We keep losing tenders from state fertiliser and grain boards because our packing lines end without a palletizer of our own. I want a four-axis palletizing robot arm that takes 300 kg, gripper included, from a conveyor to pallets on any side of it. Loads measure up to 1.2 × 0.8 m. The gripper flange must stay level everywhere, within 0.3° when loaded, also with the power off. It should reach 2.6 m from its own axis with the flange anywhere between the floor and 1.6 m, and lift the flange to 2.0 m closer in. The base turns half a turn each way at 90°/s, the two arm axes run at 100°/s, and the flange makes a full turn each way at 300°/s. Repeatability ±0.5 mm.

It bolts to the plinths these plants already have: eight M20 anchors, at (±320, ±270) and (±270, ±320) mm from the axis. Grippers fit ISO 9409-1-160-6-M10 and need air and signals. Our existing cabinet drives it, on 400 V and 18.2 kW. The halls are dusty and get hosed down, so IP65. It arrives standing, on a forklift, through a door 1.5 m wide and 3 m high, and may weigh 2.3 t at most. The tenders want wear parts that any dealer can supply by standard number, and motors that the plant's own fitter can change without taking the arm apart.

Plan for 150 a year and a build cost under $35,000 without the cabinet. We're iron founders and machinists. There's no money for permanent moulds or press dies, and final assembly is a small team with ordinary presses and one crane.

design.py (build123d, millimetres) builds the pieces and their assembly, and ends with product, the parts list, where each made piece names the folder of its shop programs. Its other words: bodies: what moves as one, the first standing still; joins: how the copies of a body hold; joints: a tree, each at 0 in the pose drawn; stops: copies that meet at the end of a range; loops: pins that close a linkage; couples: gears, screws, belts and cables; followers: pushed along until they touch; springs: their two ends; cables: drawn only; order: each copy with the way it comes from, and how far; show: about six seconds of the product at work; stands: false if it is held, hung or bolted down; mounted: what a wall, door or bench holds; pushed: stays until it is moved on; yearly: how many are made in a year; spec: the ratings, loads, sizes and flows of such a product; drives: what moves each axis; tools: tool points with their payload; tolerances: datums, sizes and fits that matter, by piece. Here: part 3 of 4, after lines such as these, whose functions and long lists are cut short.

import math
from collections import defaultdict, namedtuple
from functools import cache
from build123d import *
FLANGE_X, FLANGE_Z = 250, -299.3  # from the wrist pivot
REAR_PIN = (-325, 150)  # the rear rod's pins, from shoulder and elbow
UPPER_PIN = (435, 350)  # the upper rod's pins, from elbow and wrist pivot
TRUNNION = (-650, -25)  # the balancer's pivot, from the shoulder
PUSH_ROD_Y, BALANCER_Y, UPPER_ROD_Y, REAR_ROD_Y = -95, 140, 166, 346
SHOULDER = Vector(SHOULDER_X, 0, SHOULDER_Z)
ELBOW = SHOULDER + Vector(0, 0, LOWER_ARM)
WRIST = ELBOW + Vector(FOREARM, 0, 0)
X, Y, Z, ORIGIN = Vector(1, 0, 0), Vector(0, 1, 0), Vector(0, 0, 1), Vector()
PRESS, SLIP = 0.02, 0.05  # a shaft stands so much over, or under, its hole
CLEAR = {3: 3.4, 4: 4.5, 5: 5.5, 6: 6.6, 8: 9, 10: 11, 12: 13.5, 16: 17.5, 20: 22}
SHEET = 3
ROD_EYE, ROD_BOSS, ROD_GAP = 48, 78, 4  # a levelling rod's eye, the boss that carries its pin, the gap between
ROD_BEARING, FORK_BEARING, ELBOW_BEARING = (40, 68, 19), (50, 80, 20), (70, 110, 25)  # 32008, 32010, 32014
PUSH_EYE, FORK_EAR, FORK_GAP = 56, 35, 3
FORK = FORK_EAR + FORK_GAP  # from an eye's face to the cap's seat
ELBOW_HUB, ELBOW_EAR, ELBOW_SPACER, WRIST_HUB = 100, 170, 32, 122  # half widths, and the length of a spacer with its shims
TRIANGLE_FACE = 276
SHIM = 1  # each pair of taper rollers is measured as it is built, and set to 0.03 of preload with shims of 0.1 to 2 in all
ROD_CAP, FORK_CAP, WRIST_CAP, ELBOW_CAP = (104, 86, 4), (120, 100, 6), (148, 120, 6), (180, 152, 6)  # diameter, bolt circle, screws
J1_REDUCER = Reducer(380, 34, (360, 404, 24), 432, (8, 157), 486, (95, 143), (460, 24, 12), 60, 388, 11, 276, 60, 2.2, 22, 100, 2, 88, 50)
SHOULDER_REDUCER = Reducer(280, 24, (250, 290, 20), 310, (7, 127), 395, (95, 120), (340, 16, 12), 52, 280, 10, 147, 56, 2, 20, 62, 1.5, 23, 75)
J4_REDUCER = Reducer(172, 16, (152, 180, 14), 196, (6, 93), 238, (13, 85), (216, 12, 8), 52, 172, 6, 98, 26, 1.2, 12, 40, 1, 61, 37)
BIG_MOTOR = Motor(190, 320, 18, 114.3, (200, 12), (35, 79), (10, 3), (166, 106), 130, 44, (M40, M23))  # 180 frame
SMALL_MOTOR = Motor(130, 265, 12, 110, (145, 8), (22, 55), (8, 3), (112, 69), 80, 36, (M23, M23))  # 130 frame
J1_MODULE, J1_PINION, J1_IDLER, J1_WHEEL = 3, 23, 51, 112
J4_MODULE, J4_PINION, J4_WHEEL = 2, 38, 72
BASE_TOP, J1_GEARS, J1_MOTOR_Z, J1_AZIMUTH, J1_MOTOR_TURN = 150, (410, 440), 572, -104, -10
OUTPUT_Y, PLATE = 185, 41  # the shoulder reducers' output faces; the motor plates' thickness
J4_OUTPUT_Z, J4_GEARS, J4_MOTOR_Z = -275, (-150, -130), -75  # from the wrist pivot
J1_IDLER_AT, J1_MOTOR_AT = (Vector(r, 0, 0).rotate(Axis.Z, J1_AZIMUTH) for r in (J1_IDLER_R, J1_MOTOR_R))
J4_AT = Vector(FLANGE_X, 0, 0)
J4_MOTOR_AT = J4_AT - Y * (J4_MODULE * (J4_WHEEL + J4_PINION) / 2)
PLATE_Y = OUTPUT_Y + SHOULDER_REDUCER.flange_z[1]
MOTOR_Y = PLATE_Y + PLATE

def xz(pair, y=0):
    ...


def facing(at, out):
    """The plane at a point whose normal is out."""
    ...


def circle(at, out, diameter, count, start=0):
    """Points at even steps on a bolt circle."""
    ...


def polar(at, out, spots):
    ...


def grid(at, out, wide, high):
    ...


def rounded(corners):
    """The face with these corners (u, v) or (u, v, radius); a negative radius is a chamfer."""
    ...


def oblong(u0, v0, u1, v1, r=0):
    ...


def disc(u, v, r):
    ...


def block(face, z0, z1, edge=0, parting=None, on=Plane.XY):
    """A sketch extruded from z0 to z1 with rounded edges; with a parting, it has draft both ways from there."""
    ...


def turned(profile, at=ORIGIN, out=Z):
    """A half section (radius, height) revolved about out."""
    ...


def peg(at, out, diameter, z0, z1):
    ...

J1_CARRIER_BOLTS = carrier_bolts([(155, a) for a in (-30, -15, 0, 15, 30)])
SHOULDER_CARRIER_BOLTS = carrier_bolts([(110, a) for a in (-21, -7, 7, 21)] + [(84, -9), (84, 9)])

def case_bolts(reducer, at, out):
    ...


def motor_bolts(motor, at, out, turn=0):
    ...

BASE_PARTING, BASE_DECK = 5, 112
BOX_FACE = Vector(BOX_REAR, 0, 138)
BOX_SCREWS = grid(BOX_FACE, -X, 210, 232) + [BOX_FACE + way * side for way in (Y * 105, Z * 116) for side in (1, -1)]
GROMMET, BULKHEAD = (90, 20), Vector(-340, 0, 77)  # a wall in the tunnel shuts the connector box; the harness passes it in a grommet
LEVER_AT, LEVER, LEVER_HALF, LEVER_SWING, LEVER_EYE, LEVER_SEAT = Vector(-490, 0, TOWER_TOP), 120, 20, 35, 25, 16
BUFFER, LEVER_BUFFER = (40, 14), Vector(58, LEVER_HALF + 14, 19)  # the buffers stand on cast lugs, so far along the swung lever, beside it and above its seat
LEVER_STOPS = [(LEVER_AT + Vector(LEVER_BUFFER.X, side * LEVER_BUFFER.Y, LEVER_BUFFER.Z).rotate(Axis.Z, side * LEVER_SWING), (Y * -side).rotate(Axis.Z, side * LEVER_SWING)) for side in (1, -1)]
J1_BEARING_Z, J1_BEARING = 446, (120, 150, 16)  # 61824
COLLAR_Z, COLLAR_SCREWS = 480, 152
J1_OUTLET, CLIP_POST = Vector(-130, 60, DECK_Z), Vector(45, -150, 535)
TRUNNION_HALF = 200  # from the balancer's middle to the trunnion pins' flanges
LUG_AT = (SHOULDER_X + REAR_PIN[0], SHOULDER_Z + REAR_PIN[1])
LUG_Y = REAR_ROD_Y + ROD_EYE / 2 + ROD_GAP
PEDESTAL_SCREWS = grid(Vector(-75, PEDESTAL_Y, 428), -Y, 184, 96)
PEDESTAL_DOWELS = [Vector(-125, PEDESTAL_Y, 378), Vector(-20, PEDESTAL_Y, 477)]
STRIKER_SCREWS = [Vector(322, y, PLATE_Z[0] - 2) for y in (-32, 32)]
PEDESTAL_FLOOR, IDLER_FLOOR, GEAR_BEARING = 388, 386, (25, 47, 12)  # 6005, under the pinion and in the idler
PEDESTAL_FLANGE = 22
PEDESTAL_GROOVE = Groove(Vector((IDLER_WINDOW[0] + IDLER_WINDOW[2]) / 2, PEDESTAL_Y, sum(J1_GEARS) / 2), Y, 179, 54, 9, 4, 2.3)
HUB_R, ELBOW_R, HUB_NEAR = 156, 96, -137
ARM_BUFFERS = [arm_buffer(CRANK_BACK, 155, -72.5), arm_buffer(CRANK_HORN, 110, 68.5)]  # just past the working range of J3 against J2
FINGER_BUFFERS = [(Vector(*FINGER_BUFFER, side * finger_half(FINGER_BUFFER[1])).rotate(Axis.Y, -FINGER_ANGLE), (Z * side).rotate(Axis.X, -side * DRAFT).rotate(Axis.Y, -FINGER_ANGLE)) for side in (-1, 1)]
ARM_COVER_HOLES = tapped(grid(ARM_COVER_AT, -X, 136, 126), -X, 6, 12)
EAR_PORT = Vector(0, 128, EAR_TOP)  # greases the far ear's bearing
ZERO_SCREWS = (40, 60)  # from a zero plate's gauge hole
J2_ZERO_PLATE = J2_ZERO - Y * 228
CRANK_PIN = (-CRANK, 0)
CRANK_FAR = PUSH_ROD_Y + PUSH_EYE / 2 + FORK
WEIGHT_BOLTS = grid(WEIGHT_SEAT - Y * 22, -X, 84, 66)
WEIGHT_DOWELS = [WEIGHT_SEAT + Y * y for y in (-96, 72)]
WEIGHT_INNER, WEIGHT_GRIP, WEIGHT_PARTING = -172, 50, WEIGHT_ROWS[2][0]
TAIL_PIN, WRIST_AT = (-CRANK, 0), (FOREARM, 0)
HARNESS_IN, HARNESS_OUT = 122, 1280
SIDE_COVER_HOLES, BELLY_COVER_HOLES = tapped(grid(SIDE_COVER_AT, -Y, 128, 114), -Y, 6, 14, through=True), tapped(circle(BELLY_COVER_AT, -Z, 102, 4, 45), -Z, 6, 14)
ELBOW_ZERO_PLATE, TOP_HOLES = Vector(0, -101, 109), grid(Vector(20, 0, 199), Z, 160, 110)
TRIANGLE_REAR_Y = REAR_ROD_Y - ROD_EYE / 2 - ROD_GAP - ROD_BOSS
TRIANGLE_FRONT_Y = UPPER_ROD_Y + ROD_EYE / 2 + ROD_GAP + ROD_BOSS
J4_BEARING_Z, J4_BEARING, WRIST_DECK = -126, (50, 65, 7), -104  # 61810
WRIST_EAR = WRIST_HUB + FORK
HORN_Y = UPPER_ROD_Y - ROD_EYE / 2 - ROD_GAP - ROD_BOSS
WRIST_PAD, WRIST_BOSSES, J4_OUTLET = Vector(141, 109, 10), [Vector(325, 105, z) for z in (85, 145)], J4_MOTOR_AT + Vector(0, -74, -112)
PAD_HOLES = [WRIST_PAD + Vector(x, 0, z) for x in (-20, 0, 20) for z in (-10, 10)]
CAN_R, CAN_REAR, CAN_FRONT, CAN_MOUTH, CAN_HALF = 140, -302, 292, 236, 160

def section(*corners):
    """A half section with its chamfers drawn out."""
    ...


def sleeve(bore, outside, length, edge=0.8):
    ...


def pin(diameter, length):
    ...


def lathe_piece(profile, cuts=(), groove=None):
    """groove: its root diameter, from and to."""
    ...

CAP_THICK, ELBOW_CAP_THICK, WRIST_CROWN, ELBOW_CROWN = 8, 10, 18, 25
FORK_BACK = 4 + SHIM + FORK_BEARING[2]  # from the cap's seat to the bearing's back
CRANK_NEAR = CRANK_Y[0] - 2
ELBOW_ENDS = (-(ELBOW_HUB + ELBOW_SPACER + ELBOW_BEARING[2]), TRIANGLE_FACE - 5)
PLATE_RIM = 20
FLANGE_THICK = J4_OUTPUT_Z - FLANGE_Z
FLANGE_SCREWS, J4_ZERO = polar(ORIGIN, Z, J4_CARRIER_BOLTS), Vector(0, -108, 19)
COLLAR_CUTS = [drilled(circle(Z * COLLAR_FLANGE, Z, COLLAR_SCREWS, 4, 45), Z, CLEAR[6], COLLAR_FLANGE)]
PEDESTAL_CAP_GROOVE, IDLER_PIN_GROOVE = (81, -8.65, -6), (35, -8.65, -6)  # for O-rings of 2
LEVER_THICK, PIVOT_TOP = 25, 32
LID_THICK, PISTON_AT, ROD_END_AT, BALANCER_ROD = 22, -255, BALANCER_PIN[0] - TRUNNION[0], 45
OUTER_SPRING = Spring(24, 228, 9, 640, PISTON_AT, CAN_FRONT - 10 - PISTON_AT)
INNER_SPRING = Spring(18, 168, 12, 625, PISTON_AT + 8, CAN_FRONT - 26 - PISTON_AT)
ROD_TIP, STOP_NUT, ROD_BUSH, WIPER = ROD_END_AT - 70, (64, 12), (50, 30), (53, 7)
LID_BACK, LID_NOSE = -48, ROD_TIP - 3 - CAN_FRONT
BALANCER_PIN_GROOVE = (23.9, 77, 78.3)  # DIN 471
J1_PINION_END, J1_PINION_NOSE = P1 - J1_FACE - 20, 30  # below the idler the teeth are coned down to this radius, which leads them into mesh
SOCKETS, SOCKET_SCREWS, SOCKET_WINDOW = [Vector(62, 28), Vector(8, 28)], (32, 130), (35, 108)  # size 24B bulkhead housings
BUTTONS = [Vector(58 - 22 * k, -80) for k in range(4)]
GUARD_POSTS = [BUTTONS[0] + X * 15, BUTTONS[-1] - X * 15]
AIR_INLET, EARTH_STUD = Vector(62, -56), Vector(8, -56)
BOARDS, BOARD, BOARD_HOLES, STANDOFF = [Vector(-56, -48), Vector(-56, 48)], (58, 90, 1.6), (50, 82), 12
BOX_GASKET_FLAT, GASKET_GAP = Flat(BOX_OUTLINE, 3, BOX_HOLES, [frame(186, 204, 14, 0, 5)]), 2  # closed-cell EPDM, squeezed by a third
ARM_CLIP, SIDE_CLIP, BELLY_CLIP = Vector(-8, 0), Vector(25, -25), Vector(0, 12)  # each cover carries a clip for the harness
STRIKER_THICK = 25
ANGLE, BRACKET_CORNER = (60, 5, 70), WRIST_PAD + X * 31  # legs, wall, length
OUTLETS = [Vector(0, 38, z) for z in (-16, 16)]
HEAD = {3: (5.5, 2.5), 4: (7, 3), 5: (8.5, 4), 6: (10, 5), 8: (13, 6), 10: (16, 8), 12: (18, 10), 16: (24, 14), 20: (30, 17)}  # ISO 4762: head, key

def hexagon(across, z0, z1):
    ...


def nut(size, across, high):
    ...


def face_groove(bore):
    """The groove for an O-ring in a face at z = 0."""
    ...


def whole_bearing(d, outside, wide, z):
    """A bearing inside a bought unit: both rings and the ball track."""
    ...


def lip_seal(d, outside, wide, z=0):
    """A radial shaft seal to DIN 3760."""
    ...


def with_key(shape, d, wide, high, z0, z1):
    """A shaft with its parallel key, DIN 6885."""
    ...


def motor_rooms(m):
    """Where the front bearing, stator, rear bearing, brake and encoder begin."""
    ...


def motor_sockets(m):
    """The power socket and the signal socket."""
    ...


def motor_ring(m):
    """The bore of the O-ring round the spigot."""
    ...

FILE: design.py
def motor_housing(m):
    half, corner, (front, stator, rear, brake, encoder), d = m.frame / 2, m.frame * 0.23, motor_rooms(m), m.shaft[0]
    body = rounded([tuple(Vector(u, v).rotate(Axis.Z, turn))[:2] + (4,) for turn in (0, 90, 180, 270) for u, v in ((half, half - corner), (half - corner, half))])
    with BuildPart() as housing:
        add(block(oblong(-half, -half, half, half, m.frame / 9), 0, m.flange))
        add(block(body, m.flange, m.length - 30))
        add(block(oblong(-half, -half, half, half, m.frame / 9), stator + m.stack + 8, rear + 16, 2))  # rear shield
        add([peg(p, Z, HEAD[m.bolts[1]][0] + 5, m.flange, m.length) for p in motor_bolts(m, ORIGIN, Z)], mode=Mode.SUBTRACT)
        add(turned([(0, m.length - 31), (0.33 * m.frame, m.length - 31), (0.31 * m.frame, m.length, 6), (0, m.length)]))  # encoder cover
        add(turned(section((0, -3.2), (m.spigot / 2 - 0.02, -3.2, 0.6), (m.spigot / 2 - 0.02, 0), (0, 0))))
        add([peg(p, -Y, plug.thread, -2, 12) for p, plug in zip(motor_sockets(m), m.plugs)])
        add(face_groove(motor_ring(m)), mode=Mode.SUBTRACT)
        bore, seat = m.stator[0] / 2, d + 5
        add(turned([(0, -4), (d / 2 + 2.6, -4), (d / 2 + 2.6, front), (seat, front), (seat, front + 18), (bore, front + 22), (bore, rear - 4), (d, rear - 4), (d, brake), (bore - 8, brake), (bore - 8, encoder - 4),
                    (0.26 * m.frame, encoder - 4), (0.26 * m.frame, m.length - 4), (0, m.length - 4)]), mode=Mode.SUBTRACT)
        add([peg(p, Z, CLEAR[m.bolts[1]], -1, m.flange + 1) for p in motor_bolts(m, ORIGIN, Z)], mode=Mode.SUBTRACT)
    return housing.part


def motor_stator(m):
    """Twelve wound teeth in a yoke, with the end windings."""
    z, (outside, bore) = motor_rooms(m)[1], m.stator
    with BuildPart() as stator:
        add(turned([(bore / 2, z), (bore / 2 + 3, z), (bore / 2 + 3, z - 20, 4), (outside / 2 - 7, z - 20, 4), (outside / 2 - 7, z), (outside / 2, z), (outside / 2, z + m.stack), (outside / 2 - 7, z + m.stack),
                    (outside / 2 - 7, z + m.stack + 20, 4), (bore / 2 + 3, z + m.stack + 20, 4), (bore / 2 + 3, z + m.stack), (bore / 2, z + m.stack)]))
        slot = block(oblong(bore / 2 - 2, -1.5, outside / 2 - 10, 1.5), z, z + m.stack)
        add([slot.moved(Rot(0, 0, 15 + 30 * k)) for k in range(12)], mode=Mode.SUBTRACT)
    return stator.part


def motor_rotor(m, screw):
    """Shaft, key, magnet stack, brake disc and code disc."""
    (front, stator, rear, brake, encoder), (d, reach) = motor_rooms(m), m.shaft
    r, magnets, lining = d / 2, m.stator[1] / 2 - 0.8, brake + m.brake - 12
    shaft = turned(section((0, 26 - reach), (screw / 2, 26 - reach), (screw / 2, -reach), (r - 0.01, -reach, 1), (r - 0.01, -4), (r + 2.5, -4), (r + 2.5, front + 18), (r + 6, front + 18), (r + 6, stator), (magnets, stator),
                           (magnets, stator + m.stack), (r + 4, stator + m.stack), (r + 4, rear), (r - 2.5, rear), (r - 2.5, lining), (magnets, lining), (magnets, lining + 5), (6, lining + 5), (6, encoder + 10),
                           (20, encoder + 10), (20, encoder + 12), (0, encoder + 12)))
    return with_key(shaft, d, *m.key, -0.7 * reach + 2, -0.2 * reach)


def motor_brake(m):
    """Magnet body, armature and pressure plate round the rotor's disc."""
    z, r, outside, room = motor_rooms(m)[3], m.shaft[0] / 2, m.stator[0] / 2 - 8, m.stator[1] / 2 + 1
    lining = z + m.brake - 12
    return lathe_piece([(r, z), (outside, z), (outside, z + m.brake), (r, z + m.brake), (r, lining + 5.2), (room, lining + 5.2), (room, lining - 0.2), (r, lining - 0.2)])


def motor_encoder(m):
    z, outside = motor_rooms(m)[4], 0.26 * m.frame
    return lathe_piece([(6.1, z), (outside, z), (outside, z + 4), (26, z + 4), (26, z + 22), (0, z + 22), (0, z + 13), (21, z + 13), (21, z + 9), (6.1, z + 9)])


def motor_bearing(m, rear):
    d = m.shaft[0]
    return whole_bearing(d - 5, 2 * d, 16, motor_rooms(m)[2]) if rear else whole_bearing(d + 5, 2 * d + 10, 17, motor_rooms(m)[0])


def angled_plug(size):
    """A keyed plug; it turns on its socket, and the cable leaves along X."""
    r, reach = size.thread / 2, size.reach
    with BuildPart() as plug:
        add(turned([(r, 0), (r + 2.5, 0), (r + 2.5, 14), (r + 0.5, 14), (r + 0.5, size.axis + r + 0.5, 5), (0, size.axis + r + 0.5), (0, 12), (r, 12)]))
        add(turned([(0, 0), (r - 0.5, 0), (r - 0.5, r + 9), (r + 1.5, r + 9), (r + 1.5, reach - 36), (r, reach - 36), (r, reach - 14), (0.5 * r + 4, reach - 12), (0.5 * r + 4, reach), (0, reach)], Z * size.axis, X))
    return plug.part


# ---------------------------------------------------------------- cycloidal reducers, inside; origin on the output face, Z toward the motor
CRANK_ANGLES = (30, 150, 270)
OUTPUT_RING = 269  # the bore of the O-ring in a shoulder reducer's output face
J4_ZERO_PLATE = Vector(0, -J4_REDUCER.flange / 2, J4_ZERO.Z - FLANGE_THICK)
J4_ZERO_HOLES = [J4_ZERO_PLATE + Z * v for v in ZERO_SCREWS]


def levels(r):
    """Where the two discs, the second main bearing and the spur gears begin, and where the carrier ends."""
    first = r.head_h + r.bearing[2] + 2
    second = first + r.disc + 2
    bearing = second + r.disc + 2
    top = bearing + r.bearing[2] + 3
    return first, second, bearing, 3 if r is SHOULDER_REDUCER else top + 3, top


def gear_width(r):
    return 10 if r is J4_REDUCER else 15


def ratio(r):
    return 1 + r.pins * r.planet / r.sun


def post(r, grow):
    """The outline of the carrier's post that lies on Y."""
    outer, inner = r.bearing[0] / 2 - 4 + grow, r.hollow / 2 + 0.09 * r.cranks + 6 - grow
    with BuildSketch() as outline:
        add(disc(0, 0, outer) & Pos(0, -1.7 * grow) * rounded([(0, 0), (outer, 1.35 * outer), (-outer, 1.35 * outer)]))
        add(disc(0, 0, inner), mode=Mode.SUBTRACT)
        add([disc(p.X, p.Y, r.cam / 2 + 0.2 * r.cam - grow) for p in polar(ORIGIN, Z, [(r.cranks / 2, a) for a in CRANK_ANGLES[:2]])], mode=Mode.SUBTRACT)
    return outline.sketch.faces().sort_by(SortBy.AREA)[-1]


def grease_inlet(r):
    """An upright reducer is filled low on its far side, between two pins, until grease leaves the outlet on top. Gives the port's mouth and the way that it looks."""
    out, z = Y.rotate(Axis.Z, 180 / r.pins), levels(r)[0] + 4
    return out * (r.flange if z > r.flange_z[0] else r.body) / 2 + Z * z, out


def reducer_case(r, inlet=False, holes=()):
    """holes: M4 holes in its near side."""
    (first, _, bearing, _, _), (z0, z1), (f0, f1), seat = levels(r), r.case, r.flange_z, r.bearing[1] / 2
    body, lip, groove = r.body / 2 - 0.02, r.head / 2 + 7, f1 + 2
    with BuildPart() as case:
        add(turned(section((lip, z0), (body, z0, 1), (body, f0), (r.flange / 2, f0, 1), (r.flange / 2, f1, 1), (body, f1), (body, groove), (body - 1.9, groove), (body - 1.9, groove + 3.4), (body, groove + 3.4), (body, z1, 0.6),
                           (seat, z1), (seat, bearing), (r.pin_circle / 2, bearing), (r.pin_circle / 2, first - 2), (seat, first - 2), (seat, r.head_h), (lip, r.head_h))))
        add([peg(p, Z, r.pin, first - 1, bearing - 1) for p in circle(ORIGIN, Z, r.pin_circle, r.pins)])
        add([peg(p, Z, CLEAR[r.bolts[2]], f0 - 1, f1 + 1) for p in case_bolts(r, ORIGIN, Z)], mode=Mode.SUBTRACT)
        if inlet:
            at, out = grease_inlet(r)
            add([peg(at, out, 10, -12, 1), peg(at, out, 4, r.pin_circle / 2 - 2 - at.dot(out), 0), *(peg(p, -Y, 4, -10, 1) for p in holes)], mode=Mode.SUBTRACT)
    return case.part


def reducer_o_ring(r):
    with BuildPart() as ring:
        add(Solid.make_torus(r.body / 2 - 0.67, 1.25, Plane((0, 0, r.flange_z[1] + 3.7))))
    return ring.part


def reducer_seal(r):
    """Its lip is drawn as moulded, 0.9 into the carrier."""
    return lip_seal(r.head - 1.8, r.head + 14, r.head_h - r.case[0] - 2, r.case[0] + 1)


def reducer_carrier(r, bolts, size, tube=None):
    """Output flange, three posts and the hold flange. tube: the recess for a cable tube's rim."""
    (first, _, bearing, gears, top), journal, cranks = levels(r), r.bearing[0] / 2, polar(ORIGIN, Z, [(r.cranks / 2, a) for a in CRANK_ANGLES])
    with BuildPart() as carrier:
        add(turned(section((0, 0), (r.head / 2 - 0.02, 0, 1), (r.head / 2 - 0.02, r.head_h - 0.2), (journal, r.head_h - 0.2), (journal, first - 1), (0, first - 1))))
        add([block(post(r, 0), first - 2, bearing).moved(Rot(0, 0, a)) for a in (0, 120, 240)])
        add(peg(ORIGIN, Z, 2 * journal, bearing - 1, top))
        add(peg(ORIGIN, Z, r.hollow, -1, top + 1), mode=Mode.SUBTRACT)
        add([peg(p, Z, 0.7 * r.cam + 0.1, r.head_h - 8, top + 1) for p in cranks], mode=Mode.SUBTRACT)
        if tube:
            add([peg(ORIGIN, Z, tube[0], -1, tube[1]), peg(ORIGIN, Z, r.hollow * 1.25, bearing - 2, top + 1)], mode=Mode.SUBTRACT)
            add([peg(p, Z, size, -1, 1.7 * size) for p in polar(ORIGIN, Z, bolts)], mode=Mode.SUBTRACT)
        else:
            add([peg(p, Z, r.module * (r.planet + 3), -1, gears + gear_width(r) + 2) for p in cranks], mode=Mode.SUBTRACT)
            add([peg(p, Z, CLEAR[size], -1, top + 1) for p in polar(ORIGIN, Z, bolts)] + [face_groove(OUTPUT_RING)], mode=Mode.SUBTRACT)
    return carrier.part


def reducer_disc(r):
    """A lobed disc, one lobe short of the pins; origin on its own middle."""
    lobes, big, points = r.pins - 1, r.pin_circle / 2, []
    for k in range(10 * lobes):
        t = 2 * math.pi * k / (10 * lobes)
        spin = lambda n: Vector(math.cos(n * t), math.sin(n * t))
        points.append(spin(1) * big - spin(r.pins) * r.throw - (spin(1) * big - spin(r.pins) * r.throw * r.pins).normalized() * (r.pin / 2 + 0.3))
    lobe = lambda k: Edge.make_spline([points[(10 * k + i) % len(points)] for i in range(11)])
    with BuildPart() as wheel:
        extrude(Pos(0, 0, -r.disc / 2) * Face(Wire([lobe(k) for k in range(lobes)])), r.disc, dir=Z)
        add([block(post(r, r.throw + 0.6), -r.disc, r.disc).moved(Rot(0, 0, a)) for a in (0, 120, 240)], mode=Mode.SUBTRACT)
        add([peg(p, Z, r.cam + 0.1, -r.disc, r.disc) for p in polar(ORIGIN, Z, [(r.cranks / 2, a) for a in CRANK_ANGLES])] + [peg(ORIGIN, Z, r.hollow + 2 * r.throw + 2, -r.disc, r.disc)], mode=Mode.SUBTRACT)
    return wheel.part


def reducer_crankshaft(r):
    """Two eccentrics half a turn apart, with their needle cages, and the spur gear, drawn at its pitch circle."""
    first, second, _, gears, top = levels(r)
    with BuildPart() as shaft:
        add(peg(ORIGIN, Z, 0.7 * r.cam, min(gears, r.head_h - 7.9), max(top, gears + 1)))
        add([peg(X * r.throw * side, Z, r.cam, z - 0.5, z + r.disc + 0.5) for side, z in ((1, first), (-1, second))])
        add(peg(ORIGIN, Z, r.module * r.planet - 0.2, gears, gears + gear_width(r)))
    return shaft.part


def input_gear():
    """The shoulder reducers' input gear, bored and keyed for a 35 shaft."""
    r, shaft_end = SHOULDER_REDUCER, MOTOR_Y - OUTPUT_Y - BIG_MOTOR.shaft[1]
    with BuildPart() as gear:
        add(turned(section((9, 2), (r.module * r.sun / 2 - 0.1, 2), (r.module * r.sun / 2 - 0.1, 19), (15, 21), (15, shaft_end - 22), (27, shaft_end - 10), (27, shaft_end + 71, 1), (17.5, shaft_end + 71, 0.8), (17.5, shaft_end),
                           (5.5, shaft_end), (5.5, 12), (9, 12))))
        add(block(oblong(0, -5, 20.8, 5), shaft_end + 15, shaft_end + 72), mode=Mode.SUBTRACT)
    return gear.part


def centre_gear(r, seat, wheel, bearing, journal, key):
    """A hollow reducer's centre gear: the sun, the wheel's keyed seat from height wheel, and the upper bearing's journal."""
    _, _, low, gears, _ = levels(r)
    bore, sun, foot, neck = r.hollow / 2 + 1.5, r.module * r.sun / 2 - 0.1, r.hollow * 0.625 - 0.05, (journal[0] + PRESS) / 2
    shaft = turned(section((bore, low), (foot, low), (foot, gears - 1), (sun, gears - 1), (sun, gears + gear_width(r) + 1), (foot, gears + gear_width(r) + 1), (foot, wheel - 8), (seat / 2 + 4, wheel - 6), (seat / 2 + 4, wheel),
                           (seat / 2 + PRESS, wheel), (seat / 2 + PRESS, bearing, 0.5), (neck, bearing), (neck, bearing + journal[2], 0.6), (bore, bearing + journal[2])))
    return with_key(shaft, seat, *key, wheel, wheel + 18)

# ---------------------------------------------------------------- fittings
def rod_end_housing():
    """A male rod end, size 25, M24 x 2; origin on the ball, the shank points to -X."""
    with BuildPart() as end:
        add(peg(ORIGIN, Z, 64, -8.5, 8.5))
        add(turned(section((0, 30), (8.4, 30), (12, 42), (12, 94, 1), (0, 94)), ORIGIN, -X))
        add(Solid.make_sphere(17.8), mode=Mode.SUBTRACT)
    return end.part


def rod_end_ball():
    with BuildPart() as ball:
        Sphere(17.75)
        Box(40, 40, 20, mode=Mode.INTERSECT)
        Hole(12.5)
    return ball.part


def buffer():
    """A polyurethane buffer with an M8 stud."""
    r, high = BUFFER[0] / 2, BUFFER[1]
    return lathe_piece([(0, -13), (4, -13), (4, 0), (r, 0), (r, 4), (r - 3, high, 4), (0, high)])


def rod_bush():
    """A wrapped bush with a PTFE lining, with the bore that it has once it is pressed in."""
    return lathe_piece(sleeve(BALANCER_ROD + 0.04, ROD_BUSH[0] + 2 * PRESS, ROD_BUSH[1], 0.6))


def trunnion_bush():
    return lathe_piece(section((20.01, -24, 0.4), (22 + PRESS, -24, 0.6), (22 + PRESS, 0), (26.5, 0), (26.5, 2), (20.01, 2, 0.6)))


def circlip():
    """DIN 471 25 x 1.2, as it sits in its groove."""
    with BuildPart() as clip:
        extrude(disc(-0.9, 0, 15.4) + oblong(12, -6, 18.3, 6, 2.5) - disc(0, 0, BALANCER_PIN_GROOVE[0] / 2) - oblong(0, -0.8, 20, 0.8), 1.2, dir=Z)
        add([peg(Vector(15.5, y), Z, 2, -1, 2) for y in (-3.2, 3.2)], mode=Mode.SUBTRACT)
    return clip.part


CLIP, CLIP_POST_LENGTH = Vector(25, 0, 15), 40  # the middle of a cable clip's loop, from its screw


def cable_clip():
    """A cushioned clip, DIN 3016; the cables run along Y."""
    with BuildPart() as clip:
        add([block(oblong(-9, -10, CLIP.X - 3, 10), 0, 2), peg(CLIP, Y, 30, -10, 10)])
        add([peg(CLIP, Y, 26, -11, 11), peg(ORIGIN, Z, 6.4, -1, 3)], mode=Mode.SUBTRACT)
    return clip.part


def edge_guard():
    """Lines the hole where the harness enters the forearm."""
    return lathe_piece([(30, -3, 2.5), (39, -3), (39, 0), (36.6, 0), (36.6, 15, 1), (30, 15, 4)])


def tool_socket():
    """A keyed M12 panel socket."""
    with BuildPart() as socket:
        add([peg(ORIGIN, Z, 16, -16, 0), hexagon(20, 0, 5), peg(ORIGIN, Z, 14, 5, 16)])
        add(peg(ORIGIN, Z, 11, 8, 17) - peg(ORIGIN, Z, 8, 8, 15), mode=Mode.SUBTRACT)
    return socket.part


def eye_bolt():
    """DIN 580 M10."""
    with BuildPart() as bolt:
        add(turned([(0, -17), (5, -17), (5, 0), (12.5, 0), (12.5, 4), (8, 9), (0, 9)]))
        add(Solid.make_torus(17.5, 5, Plane((0, 0, 23), z_dir=X)))
    return bolt.part


def bulkhead_socket():
    """A size 24B housing with its insert, whose terminals reach through the plate."""
    with BuildPart() as socket:
        add(block(oblong(-22, -70, 22, 70, 4), 0, 5))
        add(block(oblong(-21, -58, 21, 58, 5), 5, 22))
        add(block(oblong(-18.5, -55, 18.5, 55, 3), 14, 23), mode=Mode.SUBTRACT)
        add(block(oblong(-16.9, -52, 16.9, 52, 2), -18, 20))
        add([peg(p, Z, CLEAR[4], -1, 6) for p in grid(ORIGIN, Z, *SOCKET_SCREWS)], mode=Mode.SUBTRACT)
    return socket.part


def push_button():
    with BuildPart() as button:
        add(turned([(0, -14), (4.75, -14), (4.75, -SHEET), (3.5, -SHEET), (3.5, 4), (2, 4), (2, 8), (0, 8)]))
        add([block(oblong(u - 1, -0.3, u + 1, 0.3), -19, -14) for u in (-2, 2)])
    return button.part


def air_union():
    """A push-in bulkhead union for 10 mm hose."""
    with BuildPart() as union:
        add(peg(ORIGIN, Z, 16, -24, 16))
        add(hexagon(20, 0, 6))
        add(peg(ORIGIN, Z, 8, -25, 17), mode=Mode.SUBTRACT)
    return union.part


def harness_grommet():
    """A split rubber plug with a hole for each cable that rises through J1."""
    with BuildPart() as plug:
        add(turned(pin(GROMMET[0] + 2, GROMMET[1])))
        add([peg(spot, Z, d, -1, GROMMET[1] + 1) for d, spot in BUNDLE.values()], mode=Mode.SUBTRACT)
    return plug.part


def standoff():
    return nut(3, 5.5, STANDOFF)


# ================================================================ where each copy sits, what carries it, and in which order it goes in
PLACES, BODIES, JOINS, JOINTS, COUPLES, SCREWS = defaultdict(list), defaultdict(list, base=[]), [], [], [], {}


def put(piece, body, at=ORIGIN, out=Z, turn=0):
    """Sets a copy at a point, its Z along out and turned about that; gives its name."""
    PLACES[piece].append(facing(at, out).location * Rot(0, 0, turn))
    BODIES[body].append(name := f"{piece}-{len(PLACES[piece])}")
    return name


def step(copies, way, travel):
    return {"put": [copies] if isinstance(copies, str) else copies, "from": way, "travel": travel}


def group(name, steps, way, travel):
    return [{"group": name, "steps": steps}, step("@" + name, way, travel)]


def press(*pairs):
    JOINS.extend([a, b, "press"] for a, b in pairs)


def hinge(name, on, moves, at, axis, **more):
    JOINTS.append({"name": name, "type": "hinge", "on": on, "moves": moves, "at": at, "axis": axis, **more})


def screws(size, length, body, points, out):
    """Cap screws whose heads bear at these points."""
    SCREWS[piece := f"Screw M{size}x{length}"] = f"ISO4762 M{size}x{length}"
    return step([put(piece, body, p, out) for p in points], out, length + 5)


def shifted(points, by):
    return [p + by for p in points]


def zero_plate(body, at):
    """at: its gauge hole, on a face that looks to the near side."""
    return [step(put("Zero plate", body, at, -Y), -Y, 5), screws(4, 10, body, [at + Z * v - Y * SHEET for v in ZERO_SCREWS], -Y)]


def clip(body, at, out, toward):
    """A cable clip whose loop lies toward that side of its screw. Gives its steps and the middle of the loop."""
    copy = put("Cable clip", body, at, out, facing(at, out).x_dir.get_signed_angle(toward, out))
    return [step(copy, out, 10), screws(6, 12, body, [at + out * 2], out)], at + toward * CLIP.X + out * CLIP.Z


def ring_on(piece, body, at, out, groove):
    """An O-ring, stretched into the groove of a spigot."""
    return {"put": [put(piece, body, at + out * (groove[1] + groove[2]) / 2, out)], "in_place": "opened"}


def bearing(name, shaft, housing, at, out):
    """Both rings of a bearing; shaft and housing are (copy, body)."""
    rings = [put(name + " inner ring", shaft[1], at, out), put(name + " outer ring", housing[1], at, out)]
    press((rings[0], shaft[0]), (rings[1], housing[0]))
    return rings


def seal(name, housing, at, out):
    press((copy := put(name, housing[1], at, out), housing[0]))
    return copy


def cap(piece, sizes, body, at, out, size=6, length=20, thick=CAP_THICK, plug=CAP_THICK):
    """A bearing cap, its screws and its grease plug."""
    return [step(put(piece, body, at, out), out, 24), screws(size, length, body, circle(at + out * thick, out, sizes[1], sizes[2], 180 / sizes[2]), out),
            step(put("Grease plug M6", body, at + out * plug, out), out, 12)]


def rod_pivot(housing, rod, at, out, *rod_on):
    """A pin on two taper rollers in a boss; the rod's eye is clamped on its end. at: the cap's seat.
    rod_on: the rod's own step, where it goes on after the bearings and before the cap."""
    pin = put("Rod pin", rod[1], at, out), rod[1]
    press((pin[0], rod[0]))
    outer, inner = bearing("Rod bearing", pin, housing, at - out * 24, out), bearing("Rod bearing", pin, housing, at - out * 45, -out)
    end = at - out * (ROD_BOSS + ROD_GAP + ROD_EYE)
    return [step(seal("Rod seal", housing, at - out * 74, out), out, 80),
            *group(pin[0].lower(), [{"put": [pin[0]]}, step(outer, out, 25), step(inner, -out, 90)], out, 135), *rod_on,
            step(put("Rod shim", housing[1], at - out * 5, out), out, 10), *cap("Rod cap", ROD_CAP, housing[1], at, out),
            step(put("Rod washer", rod[1], end, -out), -out, 10), screws(12, 35, rod[1], [end - out * 6], -out)]


def fork_pivot(fork, eye, pin_piece, near, far, piece="Fork cap", sizes=FORK_CAP, plug=CAP_THICK, spacer="Fork spacer"):
    """A pin pressed through an eye, on a taper roller in each ear. near, far: the caps' seats.
    Both bearings go on before either cap, each with the anvil on the pin's other end."""
    pin = put(pin_piece, eye[1], near + Y * 5, Y), eye[1]
    press((pin[0], eye[0]))
    steps, closing = [step(pin[0], -Y, (far - near).length)], []
    for at, out, ring in ((near, -Y, spacer), (far, Y, "Fork spacer")):
        back = at - out * FORK_BACK
        steps += [step(put(ring, eye[1], back, -out), out, 110), step(seal("Fork seal", fork, back - out * 9, out), out, 40),
                  step(bearing("Fork bearing", pin, fork, back, out), out, 30)]
        closing += [step(put("Fork shim", fork[1], back + out * FORK_BEARING[2], out), out, 10), *cap(piece, sizes, fork[1], at, out, plug=plug)]
    return steps + closing


def servo(size, m, axis, body, at, out, turn=0, lead=0, key=0):
    """A motor and its plugs; gives its copies, the last of them the rotor, and its plugs' step."""
    parts = [put(f"{size} motor {part}", body, at, out, turn) for part in ("housing", "stator", "front bearing", "rear bearing", "brake", "encoder", "O-ring")]
    parts.append(put(f"{size} motor rotor", f"{axis} rotor", at, out, key))
    place = facing(at, out).location * Rot(0, 0, turn)
    side = (place * Pos(-Y)).position - at
    plugs = []
    for p, plug in zip(motor_sockets(m), m.plugs):
        socket = (place * Pos(p)).position
        plugs.append(put(f"Motor plug M{plug.thread}", body, socket, side, facing(socket, side).x_dir.get_signed_angle(lead, side)))
        LEADS[axis].append((socket + side * plug.axis + lead * plug.reach, lead))
    return parts, step(plugs, side, 20)


def reducer(name, r, axis, case, carrier, at, out, about, sense):
    """A cycloidal reducer with the hinges of its crankshafts and discs; sense: 1 if the case turns, -1 if the carrier does. Gives its copies: case, carrier, the rest."""
    first, second, upper, _, _ = levels(r)
    parts = [put(f"{name} case", case, at, out), put(f"{name} carrier", carrier, at, out), put(f"{name} seal", case, at, out), put(f"{name} O-ring", case, at, out)]
    parts += [put(f"{name} main bearing", case, at + out * z, out) for z in (r.head_h, upper)]
    cranks = polar(at, out, [(r.cranks / 2, a) for a in CRANK_ANGLES])
    for k, p in enumerate(cranks, 1):
        parts.append(put(f"{name} crankshaft", crank := f"{axis} crankshaft {k}", p, out))
        hinge(crank, carrier, crank, p, about)
    for k, (z, side) in enumerate(((first, 1), (second, -1)), 1):
        parts.append(put(f"{name} disc", wheel := f"{axis} disc {k}", at + X * r.throw * side + out * (z + r.disc / 2), out * side, 90 - 90 * side))
        hinge(wheel, f"{axis} crankshaft 1", wheel, cranks[0] + X * r.throw * side + out * (z + r.disc / 2), about)
        COUPLES.append({"follows": wheel, "drive": axis, "ratio": -sense * r.pins, "between": [parts[-1], parts[0]], "unit": True})
    COUPLES.extend({"follows": f"{axis} crankshaft {k}", "drive": f"{axis} disc 1", "ratio": -1, "between": [parts[5 + k], parts[-2]], "unit": True} for k in (1, 2, 3))
    return parts


def grease_plug(body, at, out):
    return step(put("Grease plug M10", body, at, out), out, 12)


def first_stage(joint, axis, r, sun, parts):
    """The input gear meshes with the crankshafts' spur gears."""
    COUPLES.append({"follows": joint, "drive": f"{axis} crankshaft 1", "ratio": -ratio(r) / r.pins, "between": [sun, parts[6]], "unit": True})


LEADS = defaultdict(list)  # for each motor, where its power and signal cables leave their plugs, and which way
base, turntable = (put("Base", "base"), "base"), (put("Turntable", "turntable"), "turntable")
lower_arm, crank = (put("Lower arm", "lower arm", SHOULDER), "lower arm"), (put("Crank", "crank", SHOULDER), "crank")
forearm, triangle, wrist = (put("Forearm", "forearm", ELBOW), "forearm"), (put("Triangle", "triangle", ELBOW), "triangle"), (put("Wrist housing", "wrist", WRIST), "wrist")
CRANK_EYE, TAIL_EYE = SHOULDER + xz(CRANK_PIN, PUSH_ROD_Y), ELBOW + xz(TAIL_PIN, PUSH_ROD_Y)
REAR_EYES = [at + xz(REAR_PIN, REAR_ROD_Y) for at in (SHOULDER, ELBOW)]
UPPER_EYES = [at + xz(UPPER_PIN, UPPER_ROD_Y) for at in (ELBOW, WRIST)]
push_rod, rear_rod, upper_rod = ((put(name, name.lower(), at), name.lower()) for name, at in (("Push rod", CRANK_EYE), ("Rear rod", REAR_EYES[0]), ("Upper rod", UPPER_EYES[0])))
CAN, TOOL = SHOULDER + xz(TRUNNION, BALANCER_Y), WRIST + J4_AT + Z * FLANGE_Z

# J2 and J3 count upward and backward, J3 from the horizontal. J2 ends at 30, since the flange tilts too far beyond. The controller keeps J3 - J2 within -72 and 67.5, so each needs the other on its way.
hinge("J1", "base", "turntable", Z * BASE_TOP, Z, range=[-180, 180])
hinge("J2", "turntable", "lower arm", SHOULDER + Y * OUTPUT_Y, -Y, range=[-80, 30], after={"J3": -20})
hinge("J3", "turntable", "crank", SHOULDER - Y * OUTPUT_Y, -Y, range=[-115, 15.5], after={"J2": -44})
hinge("elbow", "lower arm", "forearm", ELBOW, -Y)
hinge("wrist pivot", "forearm", "wrist", WRIST, -Y)
hinge("J4", "wrist", "flange", WRIST + J4_AT + Z * J4_OUTPUT_Z, Z, range=[-360, 360])
hinge("crank pin", "crank", "push rod", CRANK_EYE, -Y)
hinge("triangle pivot", "forearm", "triangle", ELBOW + Y * 230, -Y)
hinge("rear rod pin", "turntable", "rear rod", REAR_EYES[0], -Y)
hinge("upper rod pin", "triangle", "upper rod", UPPER_EYES[0], -Y)
hinge("trunnions", "turntable", "balancer", CAN, -Y)
JOINTS.append({"name": "balancer stroke", "type": "slide", "on": "balancer", "moves": "balancer rod", "at": CAN + X * CAN_FRONT, "axis": X})
LOOPS = [{"between": pair, "at": at, "axis": Y} for pair, at in (
    (["push rod", "forearm"], TAIL_EYE), (["rear rod", "triangle"], REAR_EYES[1]), (["upper rod", "wrist"], UPPER_EYES[1]), (["balancer rod", "lower arm"], CAN + X * ROD_END_AT))]

# ---------------------------------------------------------------- J1: reducer, centre gear and cable tube go into the turntable, and that onto the base
J1_AT, J1_MOTOR = Z * BASE_TOP, J1_MOTOR_AT + Z * J1_MOTOR_Z
j1_reducer = reducer("J1 reducer", J1_REDUCER, "J1", "turntable", "base", J1_AT, Z, Z, 1)
j1_sun, j1_tube = put("J1 reducer centre gear", "J1 centre gear", J1_AT, Z, J1_AZIMUTH), put("J1 cable tube", "base", J1_AT)
j1_wheel = put("J1 wheel", "J1 centre gear", Z * J1_GEARS[0], Z, J1_AZIMUTH)
press((j1_tube, j1_reducer[1]), (j1_wheel, j1_sun))
hinge("J1 centre gear", "turntable", "J1 centre gear", Z * J1_BEARING_Z, Z)
first_stage("J1 centre gear", "J1", J1_REDUCER, j1_sun, j1_reducer)
j1_steps = group("turntable", [
    {"put": [turntable[0]]},
    step(seal("J1 tube seal", turntable, Z * (J1_BEARING_Z + 18), Z), Z, 30),
    step(bearing("J1 centre bearing", (j1_sun, "J1 centre gear"), turntable, Z * J1_BEARING_Z, Z), -Z, 310),
    *group("J1 reducer", [{"put": [*j1_reducer, j1_sun]}, step(j1_wheel, Z, 60), step(j1_tube, -Z, 350)], -Z, 340),
    screws(12, 70, "turntable", case_bolts(J1_REDUCER, J1_AT + Z * J1_REDUCER.flange_z[0], -Z), -Z),
    grease_plug("turntable", J1_AT + grease_inlet(J1_REDUCER)[0], grease_inlet(J1_REDUCER)[1]), grease_plug("turntable", J1_OUTLET, Z),
    step(striker := put("Striker", "turntable", Z * (STRIKER_SCREWS[0].Z - STRIKER_THICK)), -Z, 10),
    screws(16, 60, "turntable", shifted(STRIKER_SCREWS, -Z * STRIKER_THICK), -Z),
], Z, 60) + [screws(16, 60, "base", polar(Z * BASE_DECK, Z, J1_CARRIER_BOLTS), -Z)]
TUBE_FOOT, TUBE_TOP = BASE_DECK + 14, COLLAR_Z + 38
collar = put("Harness collar", "turntable", Z * COLLAR_Z)
grommets = [put("Harness grommet", "base", BULKHEAD, X, 90), put("Harness grommet", "turntable", Z * (TUBE_TOP - GROMMET[1]))]
press((grommets[0], base[0]), (grommets[1], collar))
CLIP_TURN = 30
clip_steps, WINDOW_CLIP = clip("turntable", CLIP_POST, Z, X.rotate(Axis.Z, CLIP_TURN))
j1_steps += [step(grommets[0], -X, 240), step(collar, Z, 20), screws(6, 12, "turntable", shifted(COLLAR_CUTS[0].points, Z * COLLAR_Z), Z), step(grommets[1], Z, 25), *clip_steps]

# The pedestal, with idler, pinion and motor, is built aside.
pedestal, idler_pin = put("J1 pedestal", "turntable"), put("Idler pin", "turntable", J1_IDLER_AT + Z * IDLER_FLOOR, -Z)
j1_idler, j1_pinion = put("J1 idler", "J1 idler", J1_IDLER_AT + Z * J1_GEARS[0], Z, J1_AZIMUTH), put("J1 pinion", "J1 rotor", J1_MOTOR, Z, J1_AZIMUTH)
pedestal_cap = put("Pedestal cap", "turntable", J1_MOTOR_AT + Z * PEDESTAL_FLOOR, -Z)
pinion_bearing = [put(f"Gear bearing {ring} ring", body, J1_MOTOR + Z * J1_PINION_END, Z) for ring, body in (("inner", "J1 rotor"), ("outer", "turntable"))]
press((pinion_bearing[0], j1_pinion))
idler_bearings = [[put(f"Gear bearing {ring} ring", body, J1_IDLER_AT + Z * z, Z) for ring, body in (("inner", "turntable"), ("outer", "J1 idler"))] for z in (J1_GEARS[0], J1_GEARS[1] - GEAR_BEARING[2])]
press(*((outer, j1_idler) for _, outer in idler_bearings))
pedestal_dowels = [put("Dowel 10x28", "turntable", p + Y * 16, -Y) for p in PEDESTAL_DOWELS]
press(*((d, turntable[0]) for d in pedestal_dowels))
hinge("J1 idler", "turntable", "J1 idler", J1_IDLER_AT + Z * (J1_GEARS[0] + 15), Z)
hinge("J1 rotor", "turntable", "J1 rotor", J1_MOTOR, Z)
COUPLES += [{"follows": "J1 idler", "drive": "J1 centre gear", "ratio": -J1_WHEEL / J1_IDLER, "between": [j1_idler, j1_wheel]},
            {"follows": "J1 rotor", "drive": "J1 idler", "ratio": -J1_IDLER / J1_PINION, "between": [j1_pinion, j1_idler]}]
j1_motor, j1_plugs = servo("Main", BIG_MOTOR, "J1", "turntable", J1_MOTOR, Z, J1_MOTOR_TURN, X.rotate(Axis.Z, J1_MOTOR_TURN), J1_AZIMUTH)
pedestal_steps = [step(pedestal_dowels, -Y, 20), *group("pedestal", [
    {"put": [pedestal]},
    *group("idler", [{"put": [j1_idler]}, step(idler_bearings[0], -Z, 20), step(idler_bearings[1], Z, 20)], Y, 130),
    *group("idler pin", [{"put": [idler_pin]}, ring_on("Idler pin O-ring", "turntable", J1_IDLER_AT + Z * IDLER_FLOOR, -Z, IDLER_PIN_GROOVE)], -Z, 75),
    screws(5, 16, "turntable", circle(J1_IDLER_AT + Z * (IDLER_FLOOR - 8), -Z, 50, 2), -Z),
    *group("pedestal cap", [{"put": [pedestal_cap]}, ring_on("Pedestal cap O-ring", "turntable", J1_MOTOR_AT + Z * PEDESTAL_FLOOR, -Z, PEDESTAL_CAP_GROOVE)], -Z, 25),
    screws(5, 20, "turntable", circle(J1_MOTOR_AT + Z * (PEDESTAL_FLOOR - 12), -Z, 96, 6, 30), -Z),
    *group("J1 motor", [{"put": j1_motor}, step(j1_pinion, -Z, 80), step(pinion_bearing, -Z, 15), screws(10, 120, "J1 rotor", [J1_MOTOR + Z * J1_PINION_END], -Z)], Z, 200),
    screws(12, 35, "turntable", motor_bolts(BIG_MOTOR, J1_MOTOR + Z * BIG_MOTOR.flange, Z, J1_MOTOR_TURN), Z), j1_plugs,
    step(put("Pedestal O-ring", "turntable", PEDESTAL_GROOVE.at, Y), Y, 45),
], -Y, 200), screws(12, 35, "turntable", shifted(PEDESTAL_SCREWS, -Y * PEDESTAL_FLANGE), -Y)]

# ---------------------------------------------------------------- balancer
can, lid = put("Balancer can", "balancer", CAN), put("Balancer lid", "balancer", CAN + X * CAN_FRONT, X)
piston, balancer_rod = put("Balancer piston", "balancer rod", CAN + X * PISTON_AT, X), put("Balancer rod", "balancer rod", CAN + X * (PISTON_AT + 4), X)
rod_end = [put("Rod end housing", "balancer rod", CAN + X * ROD_END_AT, -Y), put("Rod end ball", "lower arm", CAN + X * ROD_END_AT, -Y)]
rod_bushes = [put("Rod bush", "balancer", CAN + X * (CAN_FRONT + z), X) for z in (LID_BACK, LID_NOSE - WIPER[1] - 1 - ROD_BUSH[1])]
trunnion_bushes = [put("Trunnion bush", "balancer", CAN + out * CAN_HALF, out) for out in (-Y, Y)]
springs = [put(name, "balancer", CAN + X * (s.seat + s.fitted), -X) for name, s in (("Outer spring", OUTER_SPRING), ("Inner spring", INNER_SPRING))]
PIN_AT = CAN + X * ROD_END_AT - Y * 38
balancer_pin, pin_clip = put("Balancer pin", "lower arm", PIN_AT, Y), put("Circlip", "lower arm", PIN_AT + Y * (BALANCER_PIN_GROOVE[1] + 0.05), Y)
press(*((b, lid) for b in rod_bushes), *((b, can) for b in trunnion_bushes), (balancer_pin, lower_arm[0]), (balancer_pin, rod_end[1]))
JOINS.append([pin_clip, balancer_pin, "snap"])
balancer_steps = group("balancer", [
    {"put": [can]}, step(trunnion_bushes[0], -Y, 30), step(trunnion_bushes[1], Y, 30),
    *group("spring pack", [
        {"put": [piston]}, step(balancer_rod, X, 20), screws(20, 60, "balancer rod", [CAN + X * (PISTON_AT - 18)], -X),
        step(springs[1], X, 660), step(springs[0], X, 660),
        *group("lid", [{"put": [lid]}, step(rod_bushes[0], -X, 35), step(rod_bushes[1], X, 45), step(seal("Rod wiper", (lid, "balancer"), CAN + X * (CAN_FRONT + LID_NOSE - WIPER[1]), X), X, 10)], X, 160),
        *group("rod end", [{"put": rod_end}, step(put("Stop nut", "balancer rod", CAN + X * ROD_TIP, X), -X, 40)], X, 30),
    ], X, 600),
    screws(10, 40, "balancer", circle(CAN + X * (CAN_FRONT + LID_THICK), X, 258, 8, 22.5), X),
    step(put("Eye bolt", "balancer", CAN + Z * 146, Z, 90), Z, 20),
], Z, 450)
for out in (-Y, Y):
    at = CAN + out * TRUNNION_HALF
    balancer_steps += [step(put("Trunnion pin", "turntable", at, out), out, 70), screws(8, 16, "turntable", circle(at + out * 2, out, 88, 6), out)]

# ---------------------------------------------------------------- shoulder: lower arm, crank and push rod are joined aside and hung between the cheeks
support = put("Support shaft", "lower arm", SHOULDER + Y * HUB_NEAR, -Y), "lower arm"
shoulder_steps = group("shoulder", [
    {"put": [lower_arm[0]]}, step(support[0], -Y, 25), screws(10, 25, "lower arm", circle(SHOULDER + Y * (HUB_NEAR + 11), -Y, 102, 6), -Y),
    *(step(put("Buffer", "lower arm", SHOULDER + at, out), out, 16) for at, out in ARM_BUFFERS + FINGER_BUFFERS),
    *group("crank", [{"put": [crank[0]]}, step(bearing("Support bearing", support, crank, SHOULDER + Y * -140, -Y), Y, 32), step(push_rod[0], Z, 190),
                     *fork_pivot(crank, push_rod, "Crank pin", SHOULDER + xz(CRANK_PIN, CRANK_NEAR), SHOULDER + xz(CRANK_PIN, CRANK_FAR), spacer="Crank spacer")], -Y, 100),
    *zero_plate("lower arm", SHOULDER + J2_ZERO_PLATE),
], Z, 520)
shoulder_motors = {}
for axis, link, out in (("J2", "lower arm", Y), ("J3", "crank", -Y)):
    at, motor_at, plate_at = (SHOULDER + out * y for y in (OUTPUT_Y, MOTOR_Y, PLATE_Y))
    parts, gear = reducer("Shoulder reducer", SHOULDER_REDUCER, axis, "turntable", link, at, out, -Y, -1), put("Shoulder reducer input gear", f"{axis} rotor", at, out)
    shoulder_motors[axis], plugs = servo("Main", BIG_MOTOR, axis, "turntable", motor_at, out, 90 + 90 * out.Y, -X)
    hinge(f"{axis} rotor", "turntable", f"{axis} rotor", motor_at, -Y)
    first_stage(f"{axis} rotor", axis, SHOULDER_REDUCER, gear, parts)
    shoulder_steps += [
        step([*parts, put("Shoulder reducer output O-ring", link, at, out)], out, 130), screws(16, 140, link, polar(at + out * levels(SHOULDER_REDUCER)[4], out, SHOULDER_CARRIER_BOLTS), out),
        step(put("Motor plate", "turntable", plate_at, out), out, 20), screws(12, 65, "turntable", case_bolts(SHOULDER_REDUCER, plate_at + out * PLATE_RIM, out), out),
        *group(f"{axis} motor", [{"put": shoulder_motors[axis]}, step(gear, -out, 80), screws(10, 90, f"{axis} rotor", [at + out * 12], -out)], out, 170),
        screws(12, 35, "turntable", motor_bolts(BIG_MOTOR, motor_at + out * BIG_MOTOR.flange, out), out), plugs,
        *(grease_plug("turntable", p, out) for p in circle(motor_at, out, 232, 2, 90))]
shoulder_steps += [step(balancer_pin, -Y, 90), step(pin_clip, Y, 10),  # with the piston jacked 3 out
                   step(put("Balancer cover", "balancer", CAN + X * CAN_REAR, -X), -X, 10), screws(12, 20, "balancer", circle(CAN + X * (CAN_REAR - SHEET), -X, 100, 3, -90), -X)]
weight_dowels = [put("Dowel 12x36", "crank", SHOULDER + p + X * 18, -X) for p in WEIGHT_DOWELS]
press(*((d, crank[0]) for d in weight_dowels))
weight_steps = [step(weight_dowels, -X, 22), step(put("Counterweight", "crank", SHOULDER), -X, 30), screws(20, 80, "crank", shifted(WEIGHT_BOLTS, SHOULDER - X * WEIGHT_GRIP), -X)]

# ---------------------------------------------------------------- elbow: one shaft, pressed through the forearm, carries the triangle too
elbow_shaft = put("Elbow shaft", "forearm", ELBOW + Y * (ELBOW_ENDS[0] + 2), Y), "forearm"
press((elbow_shaft[0], forearm[0]))
elbow_spacer = lambda y, out: step(put("Elbow spacer", "forearm", ELBOW + Y * y, out), out, 190)
elbow_shim = lambda y, out: step(put("Elbow shim", "forearm", ELBOW + Y * y + out * (ELBOW_SPACER - SHIM), out), out, 150)
elbow_steps = [*group("forearm", [{"put": [forearm[0]]}, *zero_plate("forearm", ELBOW + ELBOW_ZERO_PLATE), step(seal("Edge guard", forearm, ELBOW + Vector(HARNESS_IN, 0, 4), Z), -Z, 20)], Z, 200),
               step(elbow_shaft[0], -Y, 450)]
for out in (-Y, Y):
    elbow_steps += [elbow_spacer(out.Y * ELBOW_HUB, out), step(seal("Elbow seal", lower_arm, ELBOW + out * (ELBOW_HUB + 14), out), out, 170), elbow_shim(out.Y * ELBOW_HUB, out),
                    step(bearing("Elbow bearing", elbow_shaft, lower_arm, ELBOW - out * ELBOW_ENDS[0], -out), out, 150)]
TRIANGLE_BEARING = -ELBOW_ENDS[0] + ELBOW_SPACER + ELBOW_BEARING[2]
elbow_steps += [
    elbow_spacer(-ELBOW_ENDS[0], Y), step(seal("Ear seal", lower_arm, ELBOW + Y * (1 - ELBOW_ENDS[0]), Y), Y, 120),
    step(triangle[0], Y, 120), step(seal("Elbow seal", triangle, ELBOW + Y * (ELBOW_EAR + 6), Y), Y, 110), elbow_shim(-ELBOW_ENDS[0], Y),
    step(bearing("Elbow bearing", elbow_shaft, triangle, ELBOW + Y * TRIANGLE_BEARING, -Y), Y, 95), elbow_spacer(TRIANGLE_BEARING, Y), elbow_shim(TRIANGLE_BEARING, Y),
    step(bearing("Elbow bearing", elbow_shaft, triangle, ELBOW + Y * (TRIANGLE_BEARING + ELBOW_SPACER), Y), Y, 35),
    step(put("Grease plug M6", "lower arm", SHOULDER + EAR_PORT), Z, 12)]
for y, out, seat, body in ((ELBOW_ENDS[0], -Y, -ELBOW_EAR, "lower arm"), (ELBOW_ENDS[1], Y, TRIANGLE_FACE, "triangle")):
    elbow_steps += [step(put("End plate", "forearm", ELBOW + Y * y, out), out, 20), screws(10, 25, "forearm", circle(ELBOW + Y * y + out * 10, out, 42, 3, 90), out),
                    *cap("Elbow cap", ELBOW_CAP, body, ELBOW + Y * seat, out, 8, 25, ELBOW_CAP_THICK, ELBOW_CROWN)]
elbow_steps += fork_pivot(forearm, push_rod, "Tail pin", *(TAIL_EYE + out * (PUSH_EYE / 2 + FORK) for out in (-Y, Y)))

# ---------------------------------------------------------------- wrist
J4, J4_MOTOR = WRIST + J4_AT + Z * J4_OUTPUT_Z, WRIST + J4_MOTOR_AT + Z * J4_MOTOR_Z
j4_reducer = reducer("J4 reducer", J4_REDUCER, "J4", "wrist", "flange", J4, Z, Z, -1)
j4_sun, j4_tube = put("J4 reducer centre gear", "J4 centre gear", J4, Z, -90), put("J4 cable tube", "flange", J4)
j4_wheel, j4_pinion = put("J4 wheel", "J4 centre gear", WRIST + J4_AT + Z * J4_GEARS[0], Z, -90), put("J4 pinion", "J4 rotor", J4_MOTOR, Z, 90 + 180 / J4_PINION)
j4_motor, j4_plugs = servo("Wrist", SMALL_MOTOR, "J4", "wrist", J4_MOTOR, Z, 180, -X, 90 + 180 / J4_PINION)
press((j4_tube, j4_reducer[1]), (j4_wheel, j4_sun))
hinge("J4 centre gear", "wrist", "J4 centre gear", WRIST + J4_AT + Z * J4_BEARING_Z, Z)
hinge("J4 rotor", "wrist", "J4 rotor", J4_MOTOR, Z)
first_stage("J4 centre gear", "J4", J4_REDUCER, j4_sun, j4_reducer)
COUPLES.append({"follows": "J4 rotor", "drive": "J4 centre gear", "ratio": -J4_WHEEL / J4_PINION, "between": [j4_pinion, j4_wheel]})
AIR_OUTLET, TOOL_OUTLET = (WRIST + BRACKET_CORNER + p.rotate(Axis.Z, 180) for p in OUTLETS[::-1])
wrist_steps = group("wrist", [
    {"put": [wrist[0]]},
    step(seal("J4 tube seal", wrist, WRIST + J4_AT + Z * (J4_BEARING_Z + 10), Z), Z, 20),
    step(bearing("J4 centre bearing", (j4_sun, "J4 centre gear"), wrist, WRIST + J4_AT + Z * J4_BEARING_Z, Z), -Z, 80),
    *group("J4 reducer", [{"put": [*j4_reducer, j4_sun]}, step(j4_wheel, Z, 35), step(j4_tube, -Z, 185)], -Z, 100),
    screws(8, 90, "wrist", case_bolts(J4_REDUCER, J4 + Z * J4_REDUCER.flange_z[0], -Z), -Z),
    step(flange := put("Tool flange", "flange", TOOL), -Z, 10), screws(10, 25, "flange", shifted(FLANGE_SCREWS, TOOL + Z * 11), -Z),
    *group("J4 motor", [{"put": j4_motor}, step(j4_pinion, -Z, 55), screws(6, 30, "J4 rotor", [J4_MOTOR - Z * 68], -Z)], Z, 90),
    screws(8, 25, "wrist", motor_bolts(SMALL_MOTOR, J4_MOTOR + Z * SMALL_MOTOR.flange, Z), Z), j4_plugs,
    grease_plug("wrist", J4 + grease_inlet(J4_REDUCER)[0], grease_inlet(J4_REDUCER)[1]), grease_plug("wrist", WRIST + J4_OUTLET, -Y), *zero_plate("wrist", J4 + J4_ZERO_PLATE),
    *group("outlets", [{"put": [put("Outlet bracket", "wrist", WRIST + BRACKET_CORNER, Z, 180)]}, step([put("Air union", "wrist", AIR_OUTLET, X), put("Tool socket", "wrist", TOOL_OUTLET, X)], X, 28),
                       step([put("Air union nut", "wrist", p - X * ANGLE[1], -X) for p in (AIR_OUTLET, TOOL_OUTLET)], -X, 22)], Z, 200),
    screws(6, 16, "wrist", shifted(PAD_HOLES[:2], WRIST - Y * ANGLE[1]), -Y),
], X, 170) + fork_pivot(wrist, forearm, "Wrist shaft", WRIST - Y * WRIST_EAR, WRIST + Y * WRIST_EAR, "Wrist cap", WRIST_CAP, WRIST_CROWN)

# ---------------------------------------------------------------- levelling rods
# The rear rod is pressed on its lower pin leaning back, clear of the triangle, and then swung up.
rear_rod_on = {"put": [rear_rod[0]], "turn": {"at": REAR_EYES[0], "axis": Y, "angle": -10}, "path": [-Y * (ROD_EYE + 2), -X * 160]}
rod_steps = [*rod_pivot(turntable, rear_rod, xz(LUG_AT, LUG_Y + ROD_BOSS), Y, rear_rod_on), *rod_pivot(triangle, rear_rod, ELBOW + xz(REAR_PIN, TRIANGLE_REAR_Y), -Y),
             step(upper_rod[0], Z, 130), *rod_pivot(triangle, upper_rod, ELBOW + xz(UPPER_PIN, TRIANGLE_FRONT_Y), Y), *rod_pivot(wrist, upper_rod, WRIST + xz(UPPER_PIN, HORN_Y), -Y)]

# ---------------------------------------------------------------- J1's stop: the striker swings the lever onto a buffer, just past half a turn either way
lever, lever_stops = put("Stop lever", "stop lever", LEVER_AT), [put("Buffer", "base", at, out) for at, out in LEVER_STOPS]
hinge("stop lever", "base", "stop lever", LEVER_AT, Z, range=[-LEVER_SWING, LEVER_SWING])
stop_steps = [*(step(copy, out, 15) for copy, (_, out) in zip(lever_stops, LEVER_STOPS)), step(lever, Z, 45), step(put("Lever pivot", "base", LEVER_AT), Z, 45), screws(12, 70, "base", [LEVER_AT + Z * PIVOT_TOP], Z)]

# ---------------------------------------------------------------- connector plate and covers
PLATE_FACE = facing(BOX_FACE - X * GASKET_GAP, -X)
on_plate = lambda p, height=0: PLATE_FACE.from_local_coords(Vector(p.X, p.Y, height))
plate = put("Connector plate", "base", on_plate(ORIGIN), -X)
buttons, air_inlet = [put("Brake release button", "base", on_plate(p, SHEET), -X) for p in BUTTONS], put("Air union", "base", on_plate(AIR_INLET, SHEET), -X)
board_posts = [p for at in BOARDS for p in grid(at, Z, *BOARD_HOLES)]
cover_steps = [step(put("Box gasket", "base", BOX_FACE, -X), -X, 10)] + group("connector plate", [
    {"put": [plate]},
    step([put(name, "base", on_plate(p, SHEET), -X) for name, p in zip(("Power socket", "Signal socket"), SOCKETS)], -X, 25),
    screws(4, 10, "base", [on_plate(p, SHEET + 5) for at in SOCKETS for p in grid(at, Z, *SOCKET_SCREWS)], -X),
    step(buttons, X, 15), step([put("Button nut", "base", on_plate(p, SHEET), -X) for p in BUTTONS], -X, 12),
    step([put("Standoff", "base", on_plate(p, SHEET), -X) for p in GUARD_POSTS], -X, 6), screws(3, 8, "base", [on_plate(p) for p in GUARD_POSTS], X),
    step(put("Button guard", "base", on_plate(ORIGIN, SHEET + STANDOFF), -X), -X, 6), screws(3, 8, "base", [on_plate(p, 2 * SHEET + STANDOFF) for p in GUARD_POSTS], -X),
    step(air_inlet, -X, 30), step(put("Air union nut", "base", on_plate(AIR_INLET), X), X, 25),
    screws(6, 16, "base", [on_plate(EARTH_STUD, SHEET)], -X), step(put("Earth washer", "base", on_plate(EARTH_STUD), X), X, 16),
    step(put("Earth nut", "base", on_plate(EARTH_STUD, -0.7), X), X, 16),
    step([put("Standoff", "base", on_plate(p), X) for p in board_posts], X, 6), screws(3, 8, "base", [on_plate(p, SHEET) for p in board_posts], -X),
    step([put(name, "base", on_plate(at, -STANDOFF), X) for name, at in zip(("Brake board", "Battery board"), BOARDS)], X, 6),
    screws(3, 6, "base", [on_plate(p, -STANDOFF - BOARD[2]) for p in board_posts], X),
], -X, 50) + [screws(6, 16, "base", shifted(BOX_SCREWS, -X * (GASKET_GAP + SHEET)), -X)]
LOOP = {}  # where the harness passes each cover's clip
for piece, body, origin, holes, spot, toward in (("Arm cover", "lower arm", SHOULDER, ARM_COVER_HOLES, ARM_CLIP, -Y), ("Side cover", "forearm", ELBOW, SIDE_COVER_HOLES, SIDE_CLIP, Z),
                                                 ("Belly cover", "forearm", ELBOW, BELLY_COVER_HOLES, BELLY_CLIP, Y)):
    middle, out = origin + sum(holes.points, Vector()) / len(holes.points), holes.out
    foot = facing(middle, out).from_local_coords(spot)
    clip_steps, LOOP[piece] = clip(body, foot - out * CLIP_POST_LENGTH, -out, toward)
    cover_steps += [*group(piece.lower(), [{"put": [put(piece, body, middle, out)]}, step(put("Clip post", body, foot, -out), -out, 10), screws(6, 12, body, [foot + out * SHEET], out), *clip_steps], out, 80),
                    screws(6, 12, body, shifted(holes.points, origin + out * SHEET), out)]

ORDER = [{"put": [base[0]]}, *j1_steps, *pedestal_steps, *balancer_steps, *shoulder_steps, *elbow_steps, *wrist_steps, *rod_steps, *weight_steps, *stop_steps, *cover_steps]


# ================================================================ cables and air hose
BUNDLE = {name: (d, Vector(28, 0).rotate(Axis.Z, angle)) for name, d, angle in (  # diameter, and place in J1's tube
    ("J3 power", 12, 20), ("J2 power", 12, 60), ("J2 signal", 8, 100), ("air", 10, 140), ("J4 power", 10, 180), ("J4 signal", 8, 220), ("J1 power", 12, 260), ("J1 signal", 8, 300), ("J3 signal", 8, 340))} | {"tool": (8, ORIGIN)}
POWER, SIGNAL, HOSE = "black rubber", "#303830 rubber", "black plastic"
CABLES = []

# The harness is gripped in the tunnel's wall and on top of J1's tube. Between them it lies free for 1.1 m, in a loop under the deck: half a turn twists it 165 degrees a metre.
J1_WAY = [("base", BULKHEAD - X * 10, X), ("base", BULKHEAD + X * 30, X), ("base", (-190, -22, 56), (1, -0.5, -0.1)), ("base", (-10, -138, 48), X), ("base", (70, -138, 48), X), ("base", (155, -53, 48), Y), ("base", (80, 20, 44), -X)]
